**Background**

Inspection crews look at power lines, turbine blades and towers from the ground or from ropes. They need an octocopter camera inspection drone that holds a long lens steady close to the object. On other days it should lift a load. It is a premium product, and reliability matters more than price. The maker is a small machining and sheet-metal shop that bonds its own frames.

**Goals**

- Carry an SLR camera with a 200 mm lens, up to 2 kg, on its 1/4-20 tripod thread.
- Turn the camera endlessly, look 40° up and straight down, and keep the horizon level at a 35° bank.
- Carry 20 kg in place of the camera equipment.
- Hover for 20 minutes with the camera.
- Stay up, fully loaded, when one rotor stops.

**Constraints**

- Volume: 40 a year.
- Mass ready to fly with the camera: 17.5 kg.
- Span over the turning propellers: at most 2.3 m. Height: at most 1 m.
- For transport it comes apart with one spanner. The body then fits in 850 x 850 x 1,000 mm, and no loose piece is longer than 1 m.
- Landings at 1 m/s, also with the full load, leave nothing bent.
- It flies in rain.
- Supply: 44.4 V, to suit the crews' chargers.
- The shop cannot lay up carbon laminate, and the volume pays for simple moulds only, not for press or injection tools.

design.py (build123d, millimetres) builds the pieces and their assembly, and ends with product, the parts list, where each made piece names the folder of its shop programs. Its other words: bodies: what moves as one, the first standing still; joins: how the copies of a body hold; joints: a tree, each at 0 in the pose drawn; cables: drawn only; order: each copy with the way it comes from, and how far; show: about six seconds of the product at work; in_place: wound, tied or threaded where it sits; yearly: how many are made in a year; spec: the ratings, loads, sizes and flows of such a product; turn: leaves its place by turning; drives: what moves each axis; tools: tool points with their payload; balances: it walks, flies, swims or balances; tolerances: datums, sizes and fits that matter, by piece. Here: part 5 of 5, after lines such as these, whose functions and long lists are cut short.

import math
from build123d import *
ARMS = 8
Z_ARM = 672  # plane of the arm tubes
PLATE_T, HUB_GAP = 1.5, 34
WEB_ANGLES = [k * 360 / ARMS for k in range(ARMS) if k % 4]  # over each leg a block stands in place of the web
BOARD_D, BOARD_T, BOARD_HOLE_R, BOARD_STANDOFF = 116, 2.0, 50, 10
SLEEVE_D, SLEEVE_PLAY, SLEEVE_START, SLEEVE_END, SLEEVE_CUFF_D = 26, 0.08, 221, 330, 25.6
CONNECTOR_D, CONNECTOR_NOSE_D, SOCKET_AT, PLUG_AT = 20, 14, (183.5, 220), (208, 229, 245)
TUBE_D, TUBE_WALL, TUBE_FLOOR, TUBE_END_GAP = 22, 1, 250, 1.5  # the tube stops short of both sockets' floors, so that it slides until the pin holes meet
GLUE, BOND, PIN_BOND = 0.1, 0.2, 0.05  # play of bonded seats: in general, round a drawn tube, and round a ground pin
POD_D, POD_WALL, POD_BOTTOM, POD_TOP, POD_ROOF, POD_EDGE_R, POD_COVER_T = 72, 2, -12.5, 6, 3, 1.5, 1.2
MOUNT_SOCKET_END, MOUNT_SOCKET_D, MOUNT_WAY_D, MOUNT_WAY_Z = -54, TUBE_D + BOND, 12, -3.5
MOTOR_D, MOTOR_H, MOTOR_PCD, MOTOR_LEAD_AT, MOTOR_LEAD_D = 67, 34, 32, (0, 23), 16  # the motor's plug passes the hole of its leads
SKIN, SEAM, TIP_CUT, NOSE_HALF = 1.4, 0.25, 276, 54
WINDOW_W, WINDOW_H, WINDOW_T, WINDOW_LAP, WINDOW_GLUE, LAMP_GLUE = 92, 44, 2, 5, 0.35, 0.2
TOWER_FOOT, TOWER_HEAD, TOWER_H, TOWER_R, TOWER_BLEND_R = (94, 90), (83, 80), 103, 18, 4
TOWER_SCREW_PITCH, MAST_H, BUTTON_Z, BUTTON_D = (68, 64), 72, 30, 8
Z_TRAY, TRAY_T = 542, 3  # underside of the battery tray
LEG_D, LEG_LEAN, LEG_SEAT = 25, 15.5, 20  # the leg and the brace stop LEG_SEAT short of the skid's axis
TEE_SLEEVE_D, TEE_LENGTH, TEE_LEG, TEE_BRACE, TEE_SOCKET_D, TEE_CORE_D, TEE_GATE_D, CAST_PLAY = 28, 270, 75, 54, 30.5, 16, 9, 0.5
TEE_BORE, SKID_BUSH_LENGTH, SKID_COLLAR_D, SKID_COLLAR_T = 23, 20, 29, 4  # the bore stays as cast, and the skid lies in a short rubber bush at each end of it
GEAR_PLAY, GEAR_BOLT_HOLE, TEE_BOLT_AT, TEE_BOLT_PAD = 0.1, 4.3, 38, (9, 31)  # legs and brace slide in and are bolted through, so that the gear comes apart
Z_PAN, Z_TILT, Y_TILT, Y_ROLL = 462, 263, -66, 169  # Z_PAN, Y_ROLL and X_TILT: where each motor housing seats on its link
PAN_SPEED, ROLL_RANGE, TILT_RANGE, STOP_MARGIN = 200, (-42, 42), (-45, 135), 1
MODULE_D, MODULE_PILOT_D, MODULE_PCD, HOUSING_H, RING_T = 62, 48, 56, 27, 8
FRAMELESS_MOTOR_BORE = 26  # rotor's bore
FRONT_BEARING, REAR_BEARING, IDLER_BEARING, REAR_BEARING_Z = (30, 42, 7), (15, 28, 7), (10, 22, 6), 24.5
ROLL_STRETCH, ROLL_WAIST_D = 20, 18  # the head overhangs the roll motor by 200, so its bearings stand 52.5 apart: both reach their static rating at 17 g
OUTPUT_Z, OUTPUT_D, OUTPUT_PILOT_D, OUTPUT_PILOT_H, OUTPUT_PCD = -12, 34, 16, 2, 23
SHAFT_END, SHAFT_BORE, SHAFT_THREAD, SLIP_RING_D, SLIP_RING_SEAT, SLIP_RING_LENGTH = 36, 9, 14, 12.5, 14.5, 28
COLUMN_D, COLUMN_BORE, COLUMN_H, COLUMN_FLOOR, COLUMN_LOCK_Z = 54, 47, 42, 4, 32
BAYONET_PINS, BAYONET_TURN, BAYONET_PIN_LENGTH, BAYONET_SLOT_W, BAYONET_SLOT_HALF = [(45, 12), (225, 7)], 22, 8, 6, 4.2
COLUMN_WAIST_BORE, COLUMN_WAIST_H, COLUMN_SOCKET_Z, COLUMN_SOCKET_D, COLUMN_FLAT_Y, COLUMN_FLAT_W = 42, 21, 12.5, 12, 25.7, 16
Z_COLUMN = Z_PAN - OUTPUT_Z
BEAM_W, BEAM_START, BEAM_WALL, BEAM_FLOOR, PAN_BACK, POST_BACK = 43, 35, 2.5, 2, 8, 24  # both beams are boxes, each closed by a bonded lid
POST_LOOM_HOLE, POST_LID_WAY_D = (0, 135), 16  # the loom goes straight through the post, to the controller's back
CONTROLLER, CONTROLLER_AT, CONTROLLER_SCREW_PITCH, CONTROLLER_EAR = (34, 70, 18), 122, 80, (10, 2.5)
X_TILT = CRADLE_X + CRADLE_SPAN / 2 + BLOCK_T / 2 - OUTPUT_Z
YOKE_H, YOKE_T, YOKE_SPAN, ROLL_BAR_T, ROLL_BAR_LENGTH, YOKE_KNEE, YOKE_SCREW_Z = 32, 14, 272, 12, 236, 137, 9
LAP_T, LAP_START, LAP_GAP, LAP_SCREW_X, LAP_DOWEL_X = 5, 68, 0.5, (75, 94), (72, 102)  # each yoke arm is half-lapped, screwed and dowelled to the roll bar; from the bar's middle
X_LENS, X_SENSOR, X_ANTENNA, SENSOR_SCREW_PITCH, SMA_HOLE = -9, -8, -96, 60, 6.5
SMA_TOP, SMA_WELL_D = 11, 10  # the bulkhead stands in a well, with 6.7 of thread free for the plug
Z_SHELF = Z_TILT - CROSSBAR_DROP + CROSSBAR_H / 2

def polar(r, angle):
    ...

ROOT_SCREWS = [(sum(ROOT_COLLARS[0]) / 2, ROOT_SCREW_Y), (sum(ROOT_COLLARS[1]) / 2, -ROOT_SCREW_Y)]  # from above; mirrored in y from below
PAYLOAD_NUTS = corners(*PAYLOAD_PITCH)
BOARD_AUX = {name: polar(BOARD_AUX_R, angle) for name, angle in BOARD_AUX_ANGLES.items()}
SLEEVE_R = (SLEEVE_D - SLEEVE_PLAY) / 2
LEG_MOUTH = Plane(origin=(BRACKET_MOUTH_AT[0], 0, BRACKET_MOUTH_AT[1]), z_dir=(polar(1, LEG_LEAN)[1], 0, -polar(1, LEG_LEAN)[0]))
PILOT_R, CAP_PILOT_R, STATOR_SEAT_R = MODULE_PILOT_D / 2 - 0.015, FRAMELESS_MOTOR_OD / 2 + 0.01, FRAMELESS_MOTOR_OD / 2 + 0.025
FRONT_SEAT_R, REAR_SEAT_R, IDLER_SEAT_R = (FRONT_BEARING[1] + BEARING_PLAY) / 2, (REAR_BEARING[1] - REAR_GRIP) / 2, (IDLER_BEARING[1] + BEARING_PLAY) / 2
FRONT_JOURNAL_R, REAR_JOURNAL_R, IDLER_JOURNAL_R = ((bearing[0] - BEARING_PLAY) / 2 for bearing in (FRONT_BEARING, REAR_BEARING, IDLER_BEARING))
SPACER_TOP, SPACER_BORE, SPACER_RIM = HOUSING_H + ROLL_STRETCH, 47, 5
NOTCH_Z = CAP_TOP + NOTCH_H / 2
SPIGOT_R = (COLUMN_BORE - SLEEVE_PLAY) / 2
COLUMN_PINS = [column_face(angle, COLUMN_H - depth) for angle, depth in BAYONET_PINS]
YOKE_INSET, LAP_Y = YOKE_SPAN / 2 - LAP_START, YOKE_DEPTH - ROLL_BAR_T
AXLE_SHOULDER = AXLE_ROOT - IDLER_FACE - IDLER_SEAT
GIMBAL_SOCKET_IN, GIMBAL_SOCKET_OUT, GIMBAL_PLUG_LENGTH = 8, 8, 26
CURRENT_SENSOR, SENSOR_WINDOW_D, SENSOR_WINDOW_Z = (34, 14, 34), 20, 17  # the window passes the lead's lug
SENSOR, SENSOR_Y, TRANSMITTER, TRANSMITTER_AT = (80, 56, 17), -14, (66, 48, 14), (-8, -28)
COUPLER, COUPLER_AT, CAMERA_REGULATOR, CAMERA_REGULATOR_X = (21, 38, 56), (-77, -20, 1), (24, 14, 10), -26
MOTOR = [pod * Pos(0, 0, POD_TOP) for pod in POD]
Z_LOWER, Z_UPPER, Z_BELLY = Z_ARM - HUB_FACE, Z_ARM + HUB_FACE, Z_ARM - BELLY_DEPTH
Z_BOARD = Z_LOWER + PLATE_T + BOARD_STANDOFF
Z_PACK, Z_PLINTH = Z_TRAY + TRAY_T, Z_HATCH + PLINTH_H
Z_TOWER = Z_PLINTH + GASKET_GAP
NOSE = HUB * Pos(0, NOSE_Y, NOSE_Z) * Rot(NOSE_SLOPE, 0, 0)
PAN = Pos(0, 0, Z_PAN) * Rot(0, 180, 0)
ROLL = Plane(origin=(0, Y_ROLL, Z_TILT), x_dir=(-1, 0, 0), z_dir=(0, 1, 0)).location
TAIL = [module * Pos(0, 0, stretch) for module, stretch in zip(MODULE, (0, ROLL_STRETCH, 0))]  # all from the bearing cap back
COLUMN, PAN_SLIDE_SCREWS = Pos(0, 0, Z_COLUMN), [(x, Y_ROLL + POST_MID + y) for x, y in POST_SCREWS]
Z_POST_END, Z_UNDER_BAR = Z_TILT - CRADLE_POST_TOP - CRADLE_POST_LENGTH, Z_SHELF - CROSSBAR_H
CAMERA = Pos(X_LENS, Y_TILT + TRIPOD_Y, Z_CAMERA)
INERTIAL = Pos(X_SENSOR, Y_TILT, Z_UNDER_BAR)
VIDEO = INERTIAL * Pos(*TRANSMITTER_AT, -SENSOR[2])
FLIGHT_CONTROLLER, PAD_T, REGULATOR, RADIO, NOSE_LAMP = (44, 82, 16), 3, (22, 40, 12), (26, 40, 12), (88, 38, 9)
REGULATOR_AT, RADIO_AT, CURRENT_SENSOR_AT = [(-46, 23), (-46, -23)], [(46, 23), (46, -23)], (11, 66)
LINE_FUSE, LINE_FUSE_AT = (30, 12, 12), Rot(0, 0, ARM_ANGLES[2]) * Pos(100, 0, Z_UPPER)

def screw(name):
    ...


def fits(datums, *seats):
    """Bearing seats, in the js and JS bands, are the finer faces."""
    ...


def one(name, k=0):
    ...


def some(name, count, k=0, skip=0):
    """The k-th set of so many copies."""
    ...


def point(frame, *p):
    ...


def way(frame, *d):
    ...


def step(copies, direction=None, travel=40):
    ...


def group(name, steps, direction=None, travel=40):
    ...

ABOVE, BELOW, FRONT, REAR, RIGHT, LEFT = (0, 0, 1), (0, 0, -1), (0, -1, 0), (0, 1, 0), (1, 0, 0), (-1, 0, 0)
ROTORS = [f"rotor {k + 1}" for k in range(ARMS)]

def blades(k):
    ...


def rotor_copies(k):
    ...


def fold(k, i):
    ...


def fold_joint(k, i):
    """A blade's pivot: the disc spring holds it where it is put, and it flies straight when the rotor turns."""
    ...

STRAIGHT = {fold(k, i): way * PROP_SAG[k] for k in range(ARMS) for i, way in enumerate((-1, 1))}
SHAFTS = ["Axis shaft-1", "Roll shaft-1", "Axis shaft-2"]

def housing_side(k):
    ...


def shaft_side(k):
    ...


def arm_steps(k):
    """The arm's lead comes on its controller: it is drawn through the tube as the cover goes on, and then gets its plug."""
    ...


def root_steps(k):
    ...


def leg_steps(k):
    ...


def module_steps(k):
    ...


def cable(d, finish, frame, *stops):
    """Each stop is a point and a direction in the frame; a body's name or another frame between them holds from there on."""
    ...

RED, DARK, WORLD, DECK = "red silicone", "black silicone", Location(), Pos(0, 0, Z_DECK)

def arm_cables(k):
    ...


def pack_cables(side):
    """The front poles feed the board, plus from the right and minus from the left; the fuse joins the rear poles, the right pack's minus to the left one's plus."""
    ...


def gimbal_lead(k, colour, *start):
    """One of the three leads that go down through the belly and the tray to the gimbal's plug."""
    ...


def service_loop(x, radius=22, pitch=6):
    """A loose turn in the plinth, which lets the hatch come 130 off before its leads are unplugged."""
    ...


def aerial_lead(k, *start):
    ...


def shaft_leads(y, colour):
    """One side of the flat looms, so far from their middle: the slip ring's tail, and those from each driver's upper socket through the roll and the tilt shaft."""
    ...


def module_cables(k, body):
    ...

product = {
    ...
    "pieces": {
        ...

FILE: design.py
        # Machine screws are set in medium thread lock; those through the plastic covers, and the hand screws, have a nylon patch instead
        **{name: screw(size) for size, names in {
            "ISO7380 M3x6": ["Board screw", "Deck screw", "Controller screw"],
            "ISO7380 M3x8": ["Root screw, thread lock", "Standoff screw", "Cover screw", "Pod screw, thread lock", "Carrier screw, thread lock", "Socket screw, thread lock", "Skid screw, thread lock"],
            "ISO7380 M3x18": ["Hub screw, thread lock"],
            "ISO7380 M4x8": ["Motor screw, thread lock"],
            "ISO7380 M4x10": ["Post screw, thread lock", "Tray screw, thread lock", "Spigot screw, thread lock"],
            "ISO7380 M4x12": ["Shelf screw, thread lock", "Yoke screw, thread lock"],
            "ISO7380 M4x14": ["Pivot screw, thread lock"],
            "ISO4762 M2x10": ["Axis cover screw"],
            "ISO4762 M2x14": ["Driver screw"],
            "ISO4762 M3x10": ["Slide gib screw, thread lock"],
            "ISO4762 M3x12": ["Column screw, thread lock"],
            "ISO4762 M3x20": ["Roll screw, thread lock", "Inertial unit screw"],
            "ISO4762 M3x30": ["Tilt screw, thread lock"],
            "ISO4762 M3x35": ["Module screw, thread lock"],
            "ISO4762 M3x55": ["Roll module screw, thread lock"],
            "ISO4762 M4x20": ["Tilt plate screw, thread lock"],
            "ISO4762 M4x40": ["Gear bolt"],
            "ISO4762 M4x45": ["Bracket screw, thread lock"],
            "ISO4762 M5x25": ["Pan slide screw"],
            "ISO4762 M6x10": ["Terminal screw"],
            "ISO4762 M6x25": ["Axle screw, thread lock"],
            "TAPPING 2.9x9.5": ["Tower screw", "Stop screw", "Pack socket screw", "Fuse holder screw"],
        }.items() for name in names},
    },
    # The hatch, the packs and the gimbal come off by hand, and the arms once a spanner has eased their jam nuts. Four slides set the gimbal's balance,
    #   and its dampers give a little. All are drawn fast, as flown
    "bodies": {
        "frame": ["Lower plate-1"],
        **{ROTORS[k]: rotor_copies(k) for k in range(ARMS)},
        **{fold(k, i): [blades(k)[i]] for k in range(ARMS) for i in range(2)},
        "pan": [*housing_side(0), *housing_side(1), "Roll spacer-1", "Notch seal-1", "Slip ring rotor-1", "Pan arm-1", "Gimbal post-1", *some("Pan slide screw", 4), *some("Pan slide washer", 4),
                "Pan arm lid-1", "Post lid-1", "Post grommet-1", "Gimbal controller-1", *some("Controller screw", 2), *some("Controller nut", 2), "Stop pin-1", "Stop buffer-1"],
        "roll": [*shaft_side(1), *housing_side(2), "Roll bar-1", "Roll cable bush-1", *some("Roll screw, thread lock", 4), "Motor yoke arm-1", "Idler yoke arm-1",
                 *some("Yoke screw, thread lock", 8), *some("Yoke dowel", 4), *some("Tilt plate screw, thread lock", 2), *some("Tilt plate dowel", 2),
                 "Tilt plate-1", *some("Stop pin", 2, skip=1), *some("Stop buffer", 2, skip=1), "Idler bearing outer ring-1", "Idler cap-1"],
        "tilt": [*shaft_side(2), *some("Tilt screw, thread lock", 4), "Tilt cable bush-1",
                 *(c for n in ("Tilt block", "Cradle post", "Post plug", "Post pin", "Crossbar lever", "Shelf screw, thread lock", "Slide lever", "Inertial unit screw") for c in some(n, 2)),
                 *map(one, ("Idler axle", "Axle screw, thread lock", "Idler bearing inner ring", "Crossbar", "Camera shelf", "Camera plate", "Slide thumb screw", "Slide gib screw, thread lock", "Tripod screw",
                            "Camera body", "Camera lens", "Lens glass", "DC coupler", "Inertial unit", "Camera regulator", "Video transmitter", "Video antenna", "Antenna nut"))],
    },
    "joins": [
        *([one(a, k), one(b, k), how] for k in range(ARMS) for a, b, how in (
            ("Key pin", "Root block", "glue"), ("Arm plug", "Root sleeve", "glue"), ("Arm tube", "Root sleeve", "glue"),
            ("Arm tube", "Motor mount", "glue"), ("Tip lamp", "Pod cover", "glue"), ("Speed controller", "Pod cover", "glue"), ("Motor lead bush", "Motor mount", "press"))),
        *([one("Arm pin", 2 * k + i), one(name, k), "glue"] for k in range(ARMS) for i, name in enumerate(("Root sleeve", "Motor mount"))),
        *([lip, "Belly-1", "glue"] for lip in [*some("Rim lip", ARMS - 1), "Nose lip-1"]),
        *([copy, plate, "glue"] for copy in some("Root block", ARMS) + some("Hub web", len(WEB_ANGLES)) + some("Leg block", 2) for plate in ("Lower plate-1", "Upper plate-1")),
        *([one(a), one(b), "glue"] for a, b in (
            ("Controller pad", "Avionics deck"), ("Flight controller", "Controller pad"), ("Payload regulator", "Avionics deck"), ("Avionics regulator", "Avionics deck"),
            ("Telemetry radio", "Avionics deck"), ("Control receiver", "Avionics deck"), ("Nose window", "Dome"), ("Nose lamp", "Dome"), ("Current sensor", "Belly"),
            ("Hatch gasket", "Dome"), ("Tower gasket", "Plinth"), ("Satellite receiver", "Plinth"), ("Arming button", "Tower"), ("Slip ring body", "Axis shaft"), ("Slip ring rotor", "Axis driver with encoder"),
            ("Video transmitter", "Inertial unit"), ("Camera regulator", "Inertial unit"), ("Gimbal fuse", "Upper plate"))),  # the electronic units are held by foam tape, and come off again
        ["Belly grommet-1", "Belly-1", "snap"], ["Tray grommet-1", "Battery tray-1", "snap"], ["Roll cable bush-1", "Roll bar-1", "press"], ["Tilt cable bush-1", "Tilt block-1", "press"],
        ["Pan arm lid-1", "Pan arm-1", "glue"], ["Post lid-1", "Gimbal post-1", "glue"], ["Post grommet-1", "Gimbal post-1", "snap"], ["Notch seal-1", "Axis cover-1", "glue"],
        ["Lens glass-1", "Camera lens-1", "glue"],
        *([copy, one(other), how] for name, count, other, how in (
            ("Board terminal", 2, "Distribution board", "solder"), ("Controller nut", 2, "Post lid", "press"), ("Payload nut", 4, "Battery tray", "press"), ("Bayonet pin", 2, "Gimbal column", "glue"),
            ("Yoke dowel", 4, "Roll bar", "glue"), ("Tilt plate dowel", 2, "Tilt plate", "glue")) for copy in some(name, count)),
        *([mat, "Battery tray-1", "glue"] for mat in some("Pack mat", 2)),
        *([damper, plate, "snap"] for damper in some("Damper", 8) for plate in ("Damper carrier-1", "Gimbal plate-1")),
        *([one(a, k), one(b, k), how] for k in range(2) for a, b, how in (
            ("Leg", "Skid tee", "glue"), ("Cradle post", "Tilt block", "glue"), ("Post pin", "Cradle post", "glue"), ("Post plug", "Cradle post", "press"))),
        *([post, "Crossbar-1", "clamp"] for post in some("Cradle post", 2)),
        *([one(a, k), one(b, k // 2), "glue"] for k in range(4) for a, b in (("Foot", "Skid"), ("Skid bush", "Skid tee"))),
        *([one("Battery strap", k), other, "tie"] for k in range(2) for other in (one("Battery pack", k), "Battery tray-1")),  # hook and loop
        *([one(a, k), one(b, k), how] for k in range(3) for a, b, how in (
            ("Axis stator", "Axis housing", "glue"), ("Front bearing outer ring", "Axis housing", "glue"), ("Rear bearing outer ring", "Bearing cap", "press"), ("Phase lead bush", "Bearing cap", "press"),
            ("Stop buffer", "Stop pin", "press"))),
        # The shaft nut is screwed on to the bearings' preload, and held there by thread lock
        *([one(name, k), shaft, "glue"] for k, shaft in enumerate(SHAFTS) for name in ("Axis rotor", "Encoder magnet", "Shaft nut, thread lock", "Front bearing inner ring")),
        *([one("Stop pin", k), "Tilt plate-1" if k else "Gimbal post-1", "glue"] for k in range(3)),
        ["Idler bearing outer ring-1", "Idler yoke arm-1", "glue"], ["Idler bearing inner ring-1", "Idler axle-1", "glue"], ["Idler cap-1", "Idler yoke arm-1", "press"],
    ],
    "joints": [
        *({"name": ROTORS[k], "type": "hinge", "on": "frame", "moves": ROTORS[k], "at": point(MOTOR[k], 0, 0, MOTOR_H / 2), "axis": [0, 0, 1]} for k in range(ARMS)),
        *(fold_joint(k, i) for k in range(ARMS) for i in range(2)),
        {"name": "pan", "type": "hinge", "on": "frame", "moves": "pan", "at": [0, 0, Z_PAN], "axis": [0, 0, 1]},
        # Roll is commanded up to 25 degrees, and has the travel to hold the horizon at a bank of 35 with 7 to spare; the rubber buffers stand STOP_MARGIN beyond these ranges
        {"name": "roll", "type": "hinge", "on": "pan", "moves": "roll", "at": [0, Y_ROLL, Z_TILT], "axis": [0, 1, 0], "range": list(ROLL_RANGE)},
        {"name": "tilt", "type": "hinge", "on": "roll", "moves": "tilt", "at": [X_TILT, Y_TILT, Z_TILT], "axis": [1, 0, 0], "range": list(TILT_RANGE)},
    ],
    "drives": [
        *({"joint": ROTORS[k], "by": [one("Motor stator", k), one("Motor bell", k)], "rated": 1.2, "peak": 1.9, "speed": 6200 * 6} for k in range(ARMS)),
        *({"joint": name, "by": [one("Axis stator", k), one("Axis rotor", k)], "rated": 0.42, "peak": 1.2, "speed": speed} for k, (name, speed) in enumerate((("pan", PAN_SPEED), ("roll", 30), ("tilt", 100)))),
    ],
    # The rated 20 kg is bolted to the tray's four payload nuts, in the gimbal's place: 8 x 78 N of thrust is then 1.7 times the weight, and 1.5 times with the gimbal left on.
    # The gimbal carries a camera of up to 2 kg, balanced where its axes cross.
    "tools": [{"on": "Battery tray-1", "at": [0, 0, Z_TRAY], "payload_kg": 20}, {"on": "Camera plate-1", "at": [0, Y_TILT, Z_TILT], "payload_kg": 2}],
    # Rails: 44.4 V from the two packs in series, 57 A in hover, 125 A with the rated load and 275 A for seconds at full thrust, through the anti-spark plugs (the isolator), the 300 A
    #   fuse from the right pack's minus to the left one's plus, 6 AWG leads and the current sensor to the board's M6 terminals. Each arm has its own 40 A fuse in a holder there, which
    #   opens long before the main one, and an XT60 socket. Each rotor motor: three 14 AWG phase leads and a plug from its 60 A speed controller, which takes 14 AWG leads from the board
    #   (34 A at most) and a signal lead from the flight controller through the arm's plug, and feeds its tip lamp. The small plugs on the ends of the leads are not drawn
    # 5 V, 5 A from the avionics regulator (fused on the board): flight controller, and through it receiver, telemetry radio, satellite receiver, current sensor and arming button.
    #   The arming button and the transmitter's motor cut stop all eight speed controllers through the flight controller.
    # 15 V, 6 A from the payload regulator (fused on the board): nose lamp, and through the 3 A in-line fuse gimbal controller, inertial unit, camera regulator and video transmitter,
    #   1.3 A in all.
    # 8 V, 3 A from the camera regulator: the camera, through the DC coupler in its grip. Its video goes by an HDMI lead to the video transmitter, and its shutter lead to the inertial unit.
    # The three axis drivers take the packs' own 44.4 V through a 10 A fuse on the board: 0.35 A each at the rated torque, 2.8 A each at the peak. Each carries its encoder and feeds
    #   its stator by three phase leads, 4.4 A lasting and 12.6 A at the peak. No axis has a brake.
    # The gimbal's plug has five poles: 44.4 V, return, 15 V and the CAN pair from the flight controller. The slip ring takes them on 6, 7, 3 and 2 of its ways: 12, 14 and 6 A behind
    #   fuses of 10, 10 + 3 and 3 A. Through the roll and tilt shafts the loom is a flat row of PTFE cores, laid straight in the middle of the range, so that it twists by a quarter turn at most.
    "cables": [
        *(c for k in range(ARMS) for c in arm_cables(k)),
        *pack_cables(1), *pack_cables(-1),
        cable(2.5, RED, WORLD, ((*BOARD_AUX["payload"], Z_BOARD + BOARD_T), ABOVE), ((-46, 12, Z_UPPER + 3), (0.4, 1, 0.1)), DECK, ((-30, 52, -1), (0, 0.2, 1)), ((-39, 55, 10), (-1, -0.2, 0.1)), ((-47, 43, 8), FRONT)),
        cable(2.5, RED, WORLD, ((*BOARD_AUX["avionics"], Z_BOARD + BOARD_T), ABOVE), ((38, -10, Z_UPPER + 4), (-1, -0.6, 0)), ((-16, -41, Z_UPPER + 4), (-1, -0.7, 0.1)), DECK, ((-28, -52, -1), (-0.4, -0.5, 1)),
              ((-40, -54, 7), (-1, 0.4, 0)), ((-46, -43, 6), REAR)),
        cable(1.6, "white pvc", WORLD, ((*BOARD_AUX["sense"], Z_BOARD + BOARD_T), ABOVE), DECK, ((16, -53, -1), (0, -0.1, 1)), ((16, -41, 10), REAR)),
        cable(2.5, RED, DECK, ((-35, -23, 8), RIGHT), ((-22, -23, 8), RIGHT)),
        *(cable(2, DARK, DECK, ((22, y, 8), RIGHT), ((x - RADIO[0] / 2, y, 8), RIGHT)) for x, y in RADIO_AT),
        cable(1.6, "white pvc", WORLD, ((CURRENT_SENSOR_AT[0] - 4, CURRENT_SENSOR_AT[1] + 4, Z_BELLY + SKIN + CURRENT_SENSOR[2]), ABOVE), ((14, 81, Z_ARM + 8), (0.2, 0.2, 1)), ((15, 74, Z_UPPER + 3), (0, -1, 0.3)), DECK,
              ((16, 52, -1), (0.1, -0.6, 1)), ((16, 41, 10), FRONT)),
        cable(3, DARK, DECK, ((0, 0, PAD_T + FLIGHT_CONTROLLER[2]), ABOVE), WORLD, *service_loop(0), ((0, 0, Z_PLINTH + MAST_H), ABOVE)),

        cable(2, DARK, DECK, ((14, 10, PAD_T + FLIGHT_CONTROLLER[2]), ABOVE), WORLD, *service_loop(20), ((20, 0, Z_TOWER), ABOVE), ((20, 0, Z_TOWER + BUTTON_Z - 12), ABOVE),
              ((TOWER_FOOT[0] / 2 - 14, 0, Z_TOWER + BUTTON_Z), RIGHT)),
        cable(2, RED, DECK, ((-57, 12, 6), LEFT), ((-68, -4, 6), FRONT), ((-68, -50, 6), FRONT), ((-66, -90, 4), FRONT), ((-20, -180, -2), (0.2, -1, 0)), NOSE, ((-12, 6, -SKIN - LAMP_GLUE - NOSE_LAMP[2]), ABOVE)),
        aerial_lead(0, ((40, 43, 6), REAR), ((30, 84, 0), (-0.3, 1, -0.2))),
        aerial_lead(1, ((52, -12, 12), ABOVE), ((50, 6, 22), REAR), ((42, 84, 8), (0, 1, -0.3))),
        aerial_lead(2, ((40, -12, 12), ABOVE), ((24, 10, 28), (-1, 1, 0)), ((-30, 84, 14), (-0.3, 1, -0.3))),
        gimbal_lead(0, RED, WORLD, ((*BOARD_AUX["gimbal"], Z_BOARD + BOARD_T), ABOVE), ((0, 66, Z_ARM + 9), REAR), ((0, 112, Z_ARM + 6), (0, 1, -0.2))),
        cable(3.5, DARK, DECK, ((-46, 30, 12), ABOVE), ((-36, 42, 25), (0.6, 1, 0)), ((-28, 61, 10), (0, 0.7, -1)), LINE_FUSE_AT, ((-LINE_FUSE[0] / 2, 0, LINE_FUSE[2] / 2), RIGHT)),
        gimbal_lead(1, DARK, LINE_FUSE_AT, ((LINE_FUSE[0] / 2, 0, LINE_FUSE[2] / 2), RIGHT), WORLD, ((-30, 130, Z_UPPER + 3), (1, 0.3, -0.2))),
        gimbal_lead(2, "white pvc", DECK, ((6, 32, PAD_T + FLIGHT_CONTROLLER[2]), ABOVE), ((6, 46, 32), REAR), ((5, 112, -6), (0, 0.6, -1))),
        cable(3.5, DARK, COLUMN, ((0, COLUMN_FLAT_Y - GIMBAL_SOCKET_IN, COLUMN_SOCKET_Z), FRONT), ((0, 11, COLUMN_SOCKET_Z), FRONT), ((0, 0, 1.5), BELOW)),
        cable(4, DARK, PAN, "pan", ((0, 19.5, NOTCH_Z), REAR), ((0, 45, NOTCH_Z), REAR), ((0, 80, NOTCH_Z + 14), (0, 1, 1)),  # falls from the notch into a drip loop, with slack for the post's slide
              ROLL, ((0, POST_LOOM_HOLE[1] - 21, -50), ABOVE), ((*POST_LOOM_HOLE, -14), ABOVE), ((*POST_LOOM_HOLE, POST_BACK), ABOVE)),
        cable(4, DARK, ROLL, "pan", ((11, CONTROLLER_AT - CONTROLLER[1] / 2, POST_BACK + 10), FRONT), TAIL[1], ((-4, -20, NOTCH_Z + 25), REAR), ((0, 35, NOTCH_Z + 25), REAR),
              ((0, 47.5, NOTCH_Z + 12.5), BELOW), ((0, 35, NOTCH_Z), FRONT), ((0, 19.5, NOTCH_Z), FRONT)),  # drip loop
        *shaft_leads(0.6, RED), *shaft_leads(-0.6, DARK),
        cable(3, DARK, CAMERA, "tilt", ((55, 8, 24), (1, 0, -0.6)), ((60, 10, 6), (-0.3, 0, -1)), ((42, 12, -30), (-0.4, 0, -1)), INERTIAL, ((30, 30, -8), FRONT), ((30, SENSOR_Y + SENSOR[1] / 2, -8), FRONT)),
        cable(3.5, DARK, CAMERA, "tilt", ((55, 16, 44), RIGHT), ((68, 20, 30), BELOW), ((54, 26, -30), (-0.4, 0, -1)), VIDEO, ((26, 74, -7), (-0.5, -1, -0.5)), ((18, TRANSMITTER[1] / 2, -8), FRONT)),  # HDMI
        cable(2, RED, INERTIAL, "tilt", ((6, SENSOR_Y + SENSOR[1] / 2, -3.5), REAR), ((-1, 21, -3.5), LEFT), ((CAMERA_REGULATOR_X + CAMERA_REGULATOR[0] / 2, 21, -3.5), LEFT)),
        cable(2.5, DARK, INERTIAL, "tilt", ((CAMERA_REGULATOR_X - CAMERA_REGULATOR[0] / 2, 19, -SENSOR[2] / 2), LEFT), ((-70, 23, 18), (-0.4, 0, 1)), CAMERA, (COUPLER_AT, ABOVE)),
        cable(2.5, DARK, INERTIAL, "tilt", ((-10, SENSOR_Y + SENSOR[1] / 2, -7), REAR), ((-10, 23, -16), BELOW), ((-10, 12, -25), FRONT), VIDEO, ((-2, TRANSMITTER[1] / 2, -8), FRONT)),
        cable(1.8, DARK, VIDEO, "tilt", ((-TRANSMITTER[0] / 2, 16, -7), LEFT), WORLD, ((-66, Y_TILT + 11, Z_UNDER_BAR + 4), (-0.4, 0.2, 1)),
              ((-87, Y_TILT + 4, Z_SHELF + 12), (-1, -0.5, 0)), ((X_ANTENNA, Y_TILT, Z_SHELF), BELOW), ((X_ANTENNA, Y_TILT, Z_UNDER_BAR + SMA_TOP), BELOW)),
        *module_cables(0, "pan"), *module_cables(1, "pan"), *module_cables(2, "roll"),
    ],
    "order": [
        step("Lower plate-1"),
        *(s for k in range(ARMS) for s in root_steps(k)),
        step(some("Root screw, thread lock", 16), BELOW), step(some("Hub web", len(WEB_ANGLES)) + some("Leg block", 2), ABOVE),
        step(some("Board standoff", 4), ABOVE), step(some("Board screw", 4), BELOW),
        *group("board", [step("Distribution board-1"), step(some("Board terminal", 2), ABOVE)], ABOVE), step(some("Board screw", 4, 1), ABOVE),
        step(some("Belly standoff", 4) + some("Tray post", 4), BELOW), step(some("Standoff screw", 4, 2) + some("Post screw, thread lock", 4), ABOVE),
        step(["Telemetry aerial-1", *some("Control aerial", 2)], BELOW), step(some("Aerial nut", 3), ABOVE),
        *group("belly", [step("Belly-1"), step("Belly grommet-1", BELOW), step(["Current sensor-1", *some("Rim lip", ARMS - 1), "Nose lip-1"], ABOVE)], BELOW, 130), step(some("Cover screw", 4, 1), BELOW),
        *group("landing gear", [
            *group("right leg", leg_steps(0)), step("Brace-1", LEFT, 50), *group("left leg", leg_steps(1), LEFT, 50), step(some("Gear bolt", 2, 1), FRONT, 50), step(some("Gear nut", 2, 1), REAR),
            *group("tray", [
                step("Battery tray-1"), step(some("Payload nut", 4), ABOVE), step(["Tray grommet-1", *some("Pack mat", 2)], ABOVE), step("Pack stop-1", ABOVE), step(some("Stop screw", 2), BELOW),
                step([*some("Pack socket", 2), "Fuse holder-1"], ABOVE), step(some("Pack socket screw", 4) + some("Fuse holder screw", 2), ABOVE), step("Main fuse-1", ABOVE),
                step(some("Fuse lug", 2), ABOVE), step(some("Fuse nut", 2), ABOVE), step("Fuse cover-1", ABOVE),
                *group("damped mount", [
                    step("Damper carrier-1"), step(some("Damper", 8), ABOVE), step(some("Carrier standoff", 4), ABOVE), step(some("Carrier screw, thread lock", 4), BELOW),
                    step("Gimbal plate-1", ABOVE), step("Gimbal spigot-1", BELOW), step(some("Spigot screw, thread lock", 4), ABOVE)], BELOW),
                step(some("Carrier screw, thread lock", 4, 1), ABOVE)], REAR, 260),
            step(some("Tray screw, thread lock", 4), ABOVE)], BELOW, 130),
        step(some("Post screw, thread lock", 4, 1), BELOW),
        # The main leads come on their sockets. Their lugs go up through the grommet, the sensor and the board, one after the other, and are laid on their terminals.
        step(some("Board lug", 2), ABOVE), step(some("Terminal washer", 2), ABOVE), step(some("Terminal screw", 2), ABOVE),
        *group("upper deck", [
            step("Upper plate-1"), step(some("Deck standoff", 4) + some("Dome standoff", 8), ABOVE), step(some("Deck screw", 4) + some("Standoff screw", 8), BELOW),
            step("Avionics deck-1", ABOVE, 50), step(some("Deck screw", 4, 1), ABOVE),
            step([one(n) for n in ("Controller pad", "Payload regulator", "Avionics regulator", "Telemetry radio", "Control receiver", "Gimbal fuse")], ABOVE), step("Flight controller-1", ABOVE)], ABOVE),
        step(some("Root screw, thread lock", 16, 1), ABOVE), step(some("Bracket screw, thread lock", 8), ABOVE, 55),
        *group("dome", [step("Dome-1"), step("Nose window-1", way(NOSE, 0, 0, 1)), step("Nose lamp-1", way(NOSE, 0, 0, -1)), step("Hatch gasket-1", ABOVE)], ABOVE, 80),
        step(some("Cover screw", 4), ABOVE),
        *group("hatch", [step("Plinth-1"), step("Tower gasket-1", ABOVE, 90), step("Satellite receiver-1", ABOVE), step("Tower-1", ABOVE, 100), step("Arming button-1", RIGHT),
                         step(some("Tower screw", 4), BELOW, 70)], ABOVE),
        step(some("Hatch washer", 4), ABOVE), step(some("Hatch thumb screw", 4), ABOVE),
        *(s for k in range(ARMS) for s in arm_steps(k)),
        {"group": "gimbal", "steps": [
            step("Pan arm-1"), step("Pan arm lid-1", BELOW), *module_steps(0), step("Notch seal-1", REAR, 3),
            step("Gimbal column-1", ABOVE), step(some("Column screw, thread lock", 4), ABOVE, 55), step("Gimbal socket-1", REAR),
            *(step(one("Bayonet pin", k), way(face.location, 0, 0, 1)) for k, face in enumerate(COLUMN_PINS)),
            *group("post", [step("Gimbal post-1"), step(["Stop pin-1", "Post grommet-1"], FRONT), step("Stop buffer-1", FRONT),
                            *group("post lid", [step("Post lid-1"), step(some("Controller nut", 2), FRONT)], REAR),
                            *module_steps(1), step("Gimbal controller-1", REAR), step(some("Controller screw", 2), REAR),
                            step("Roll bar-1", FRONT), step([*some("Roll screw, thread lock", 4), "Roll cable bush-1"], FRONT)], BELOW),
            step(some("Pan slide washer", 4), ABOVE), step(some("Pan slide screw", 4), ABOVE),
            *group("motor yoke", [step("Tilt plate-1"), step(some("Stop pin", 2, skip=1) + some("Tilt plate dowel", 2), LEFT), step(some("Stop buffer", 2, skip=1), LEFT),
                                  *module_steps(2), step("Motor yoke arm-1", RIGHT, 80),
                                  step(some("Tilt plate screw, thread lock", 2), RIGHT, 50), step("Tilt block-1", LEFT), step([*some("Tilt screw, thread lock", 4), "Tilt cable bush-1"], LEFT)], FRONT),
            step(some("Yoke dowel", 2), FRONT), step(some("Yoke screw, thread lock", 4), FRONT),
            *group("cradle", [
                step("Crossbar-1"), step(some("Cradle post", 2), ABOVE, 90), step(some("Post plug", 2), BELOW), step(some("Post pin", 2), REAR), step(some("Crossbar lever", 2), FRONT),
                step("Camera shelf-1", ABOVE), step(some("Shelf screw, thread lock", 2), ABOVE), step(["Inertial unit-1", "Video antenna-1"], BELOW), step(some("Inertial unit screw", 2), BELOW),
                step("Antenna nut-1", ABOVE), step("Tilt block-2", ABOVE), step("Idler axle-1", LEFT), step("Axle screw, thread lock-1", RIGHT)], BELOW, 60),
            step("Idler yoke arm-1", LEFT, 70), step(some("Yoke dowel", 2, 1), FRONT), step(some("Yoke screw, thread lock", 4, 1), FRONT),
            step(["Idler bearing inner ring-1", "Idler bearing outer ring-1"], LEFT), step("Idler cap-1", LEFT),
            {"group": "camera", "steps": [step(["Camera body-1", "Camera lens-1", "Lens glass-1"]), step("DC coupler-1", BELOW, 60), step("Camera plate-1", BELOW), step("Tripod screw-1", BELOW)]},
            {"put": ["@camera"], "path": [[0, 0, 15], [0, -200, 0]]},
            step(some("Slide lever", 2), BELOW, 11), step("Slide thumb screw-1", RIGHT, 15), step("Slide gib screw, thread lock-1", LEFT, 15), step("Video transmitter-1", BELOW),
            step("Camera regulator-1", REAR, 15)]},
        {"put": ["@gimbal"], "turn": {"at": [0, 0, Z_COLUMN], "axis": [0, 0, 1], "angle": -BAYONET_TURN}, "path": [[0, 0, -25], [*(round(v) for v in polar(450, -90 - BAYONET_TURN)), 0]]},
        step("Column lever-1", FRONT), step("Column lever-2", LEFT), step("Gimbal plug-1", REAR, 20),
        step(some("Battery pack", 2), FRONT, 360), {"put": some("Battery strap", 2), "in_place": "wound"}, step("Pack plug-1", RIGHT, 20), step("Pack plug-2", LEFT, 20),
    ],
    "show": [
        {"move": {**{r: 720 * (1 if k % 2 else -1) for k, r in enumerate(ROTORS)}, **STRAIGHT, "tilt": 60, "pan": 50}, "seconds": 1.5, "steady": True},
        {"move": {**{r: 1440 * (1 if k % 2 else -1) for k, r in enumerate(ROTORS)}, "tilt": 90, "pan": -60, "roll": 22}, "seconds": 1.5, "steady": True},
        {"move": {**{r: 2160 * (1 if k % 2 else -1) for k, r in enumerate(ROTORS)}, "tilt": -30, "pan": -140, "roll": -22}, "seconds": 1.5, "steady": True},
        {"move": {**{r: 2880 * (1 if k % 2 else -1) for k, r in enumerate(ROTORS)}, "tilt": 0, "pan": 0, "roll": 0}, "seconds": 1.5, "steady": True},
    ],
    "tolerances": {
        "Root block": fits([(ROOT_SCREWS[1][0], 8, HUB_GAP / 2), (260, SLEEVE_D / 2, 0)], ((260, SLEEVE_D / 2, 0), "H8"), ((205, CONNECTOR_D / 2, 0), "H9")),
        "Root sleeve": fits([(260, SLEEVE_R, 0), (SLEEVE_START, 11, 0)], ((260, SLEEVE_R, 0), "h7"), ((270, (TUBE_D + BOND) / 2, 0), "H9"), ((235, CONNECTOR_D / 2, 0), "H9")),
        "Motor mount": fits([(0, 25, POD_TOP)], ((-75, MOUNT_SOCKET_D / 2, 0), "H9")),
        "Leg bracket": fits([(20, 0, 0)], (point(Pos(0, (LEG_D + GEAR_PLAY) / 2, 0) * LEG_MOUTH.location, 0, 0, -10), "H9")),
        "Skid tee": fits([(0, TEE_LENGTH / 2, TEE_BORE / 2 + 1)], ((-28, 0, (LEG_D + GEAR_PLAY) / 2), "H9")),
        "Gimbal spigot": fits([(0, COLUMN_D / 2 - 1.5, 0), (0, SPIGOT_R, -4)], ((0, SPIGOT_R, -4), "h7")),
        "Gimbal column": fits([(0, 20, 0), (0, COLUMN_BORE / 2, 35)], ((0, COLUMN_BORE / 2, 35), "H8"), ((0, OUTPUT_PILOT_D / 2, 2), "H7")),
        "Axis housing": fits([(0, MODULE_D / 2 - 4, 0), (0, PILOT_R, -4)], ((0, FRONT_SEAT_R, -4), "JS7"), ((0, PILOT_R, -4), "h7"), ((0, STATOR_SEAT_R, 15), "H7")),
        **{name: fits([(0, OUTPUT_D / 2 - 1, -RING_T), (0, FRONT_JOURNAL_R, -4)], ((0, FRONT_JOURNAL_R, -4), "js6"), ((0, REAR_JOURNAL_R, REAR_BEARING_Z + stretch + 2), "js7"),
                      ((0, FRAMELESS_MOTOR_BORE / 2 - 0.015, 12), "h7"), ((0, OUTPUT_PILOT_D / 2 - 0.015, OUTPUT_Z - 0.7), "h7"), ((0, SLIP_RING_D / 2, 0), "H9"))
           for name, stretch in (("Axis shaft", 0), ("Roll shaft", ROLL_STRETCH))},
        "Roll spacer": fits([(0, MODULE_D / 2 - 3, HOUSING_H), (0, CAP_PILOT_R, HOUSING_H - 0.5)], ((0, CAP_PILOT_R, HOUSING_H - 0.5), "h7"), ((0, STATOR_SEAT_R, SPACER_TOP - 2), "H7")),
        "Bearing cap": fits([(0, MODULE_D / 2 - 3, HOUSING_H), (0, CAP_PILOT_R, HOUSING_H - 0.5)], ((0, REAR_SEAT_R, REAR_BEARING_Z + 2), "JS7"), ((0, CAP_PILOT_R, HOUSING_H - 0.5), "h7")),
        **{name: fits([(0, -29, 0)], ((0, MODULE_PILOT_D / 2, -4), "H7")) for name in ("Pan arm", "Gimbal post", "Tilt plate")},
        **{name: fits([(20, 0, 0)], ((0, OUTPUT_PILOT_D / 2, -1.5), "H7")) for name in ("Roll bar", "Tilt block")},
        "Idler axle": fits([(0, 5, 0), (0, OUTPUT_PILOT_D / 2 - 0.015, 2)], ((0, IDLER_JOURNAL_R, AXLE_SHOULDER + 2), "js7"), ((0, OUTPUT_PILOT_D / 2 - 0.015, 2), "h7")),
        "Idler yoke arm": fits([(-50, LAP_Y + LAP_T, 0)], ((YOKE_T - 5, IDLER_SEAT_R, 0), "JS7")),
        "together": [["Arm tube", "Root sleeve"], ["Arm tube", "Motor mount"]],
    },
    "spec": {"grams": 17500, "size": [None, None, 900], "volts": 44.4, "watts": 2530, "run_hours": 0.33, "use": "outdoor", "rpm": 3650,
             "loads": [{"on": "Motor mount-1", "newtons": 78, "way": list(ABOVE), "at": point(MOTOR[0], 0, 0, 0)},
                       {"on": "Battery tray-1", "newtons": 196, "way": list(BELOW), "at": [*PAYLOAD_NUTS[0], Z_TRAY]}],  # the whole rated load on one of its four nuts
             "mates": [["Camera body-1", "1/4-20"]]},
}
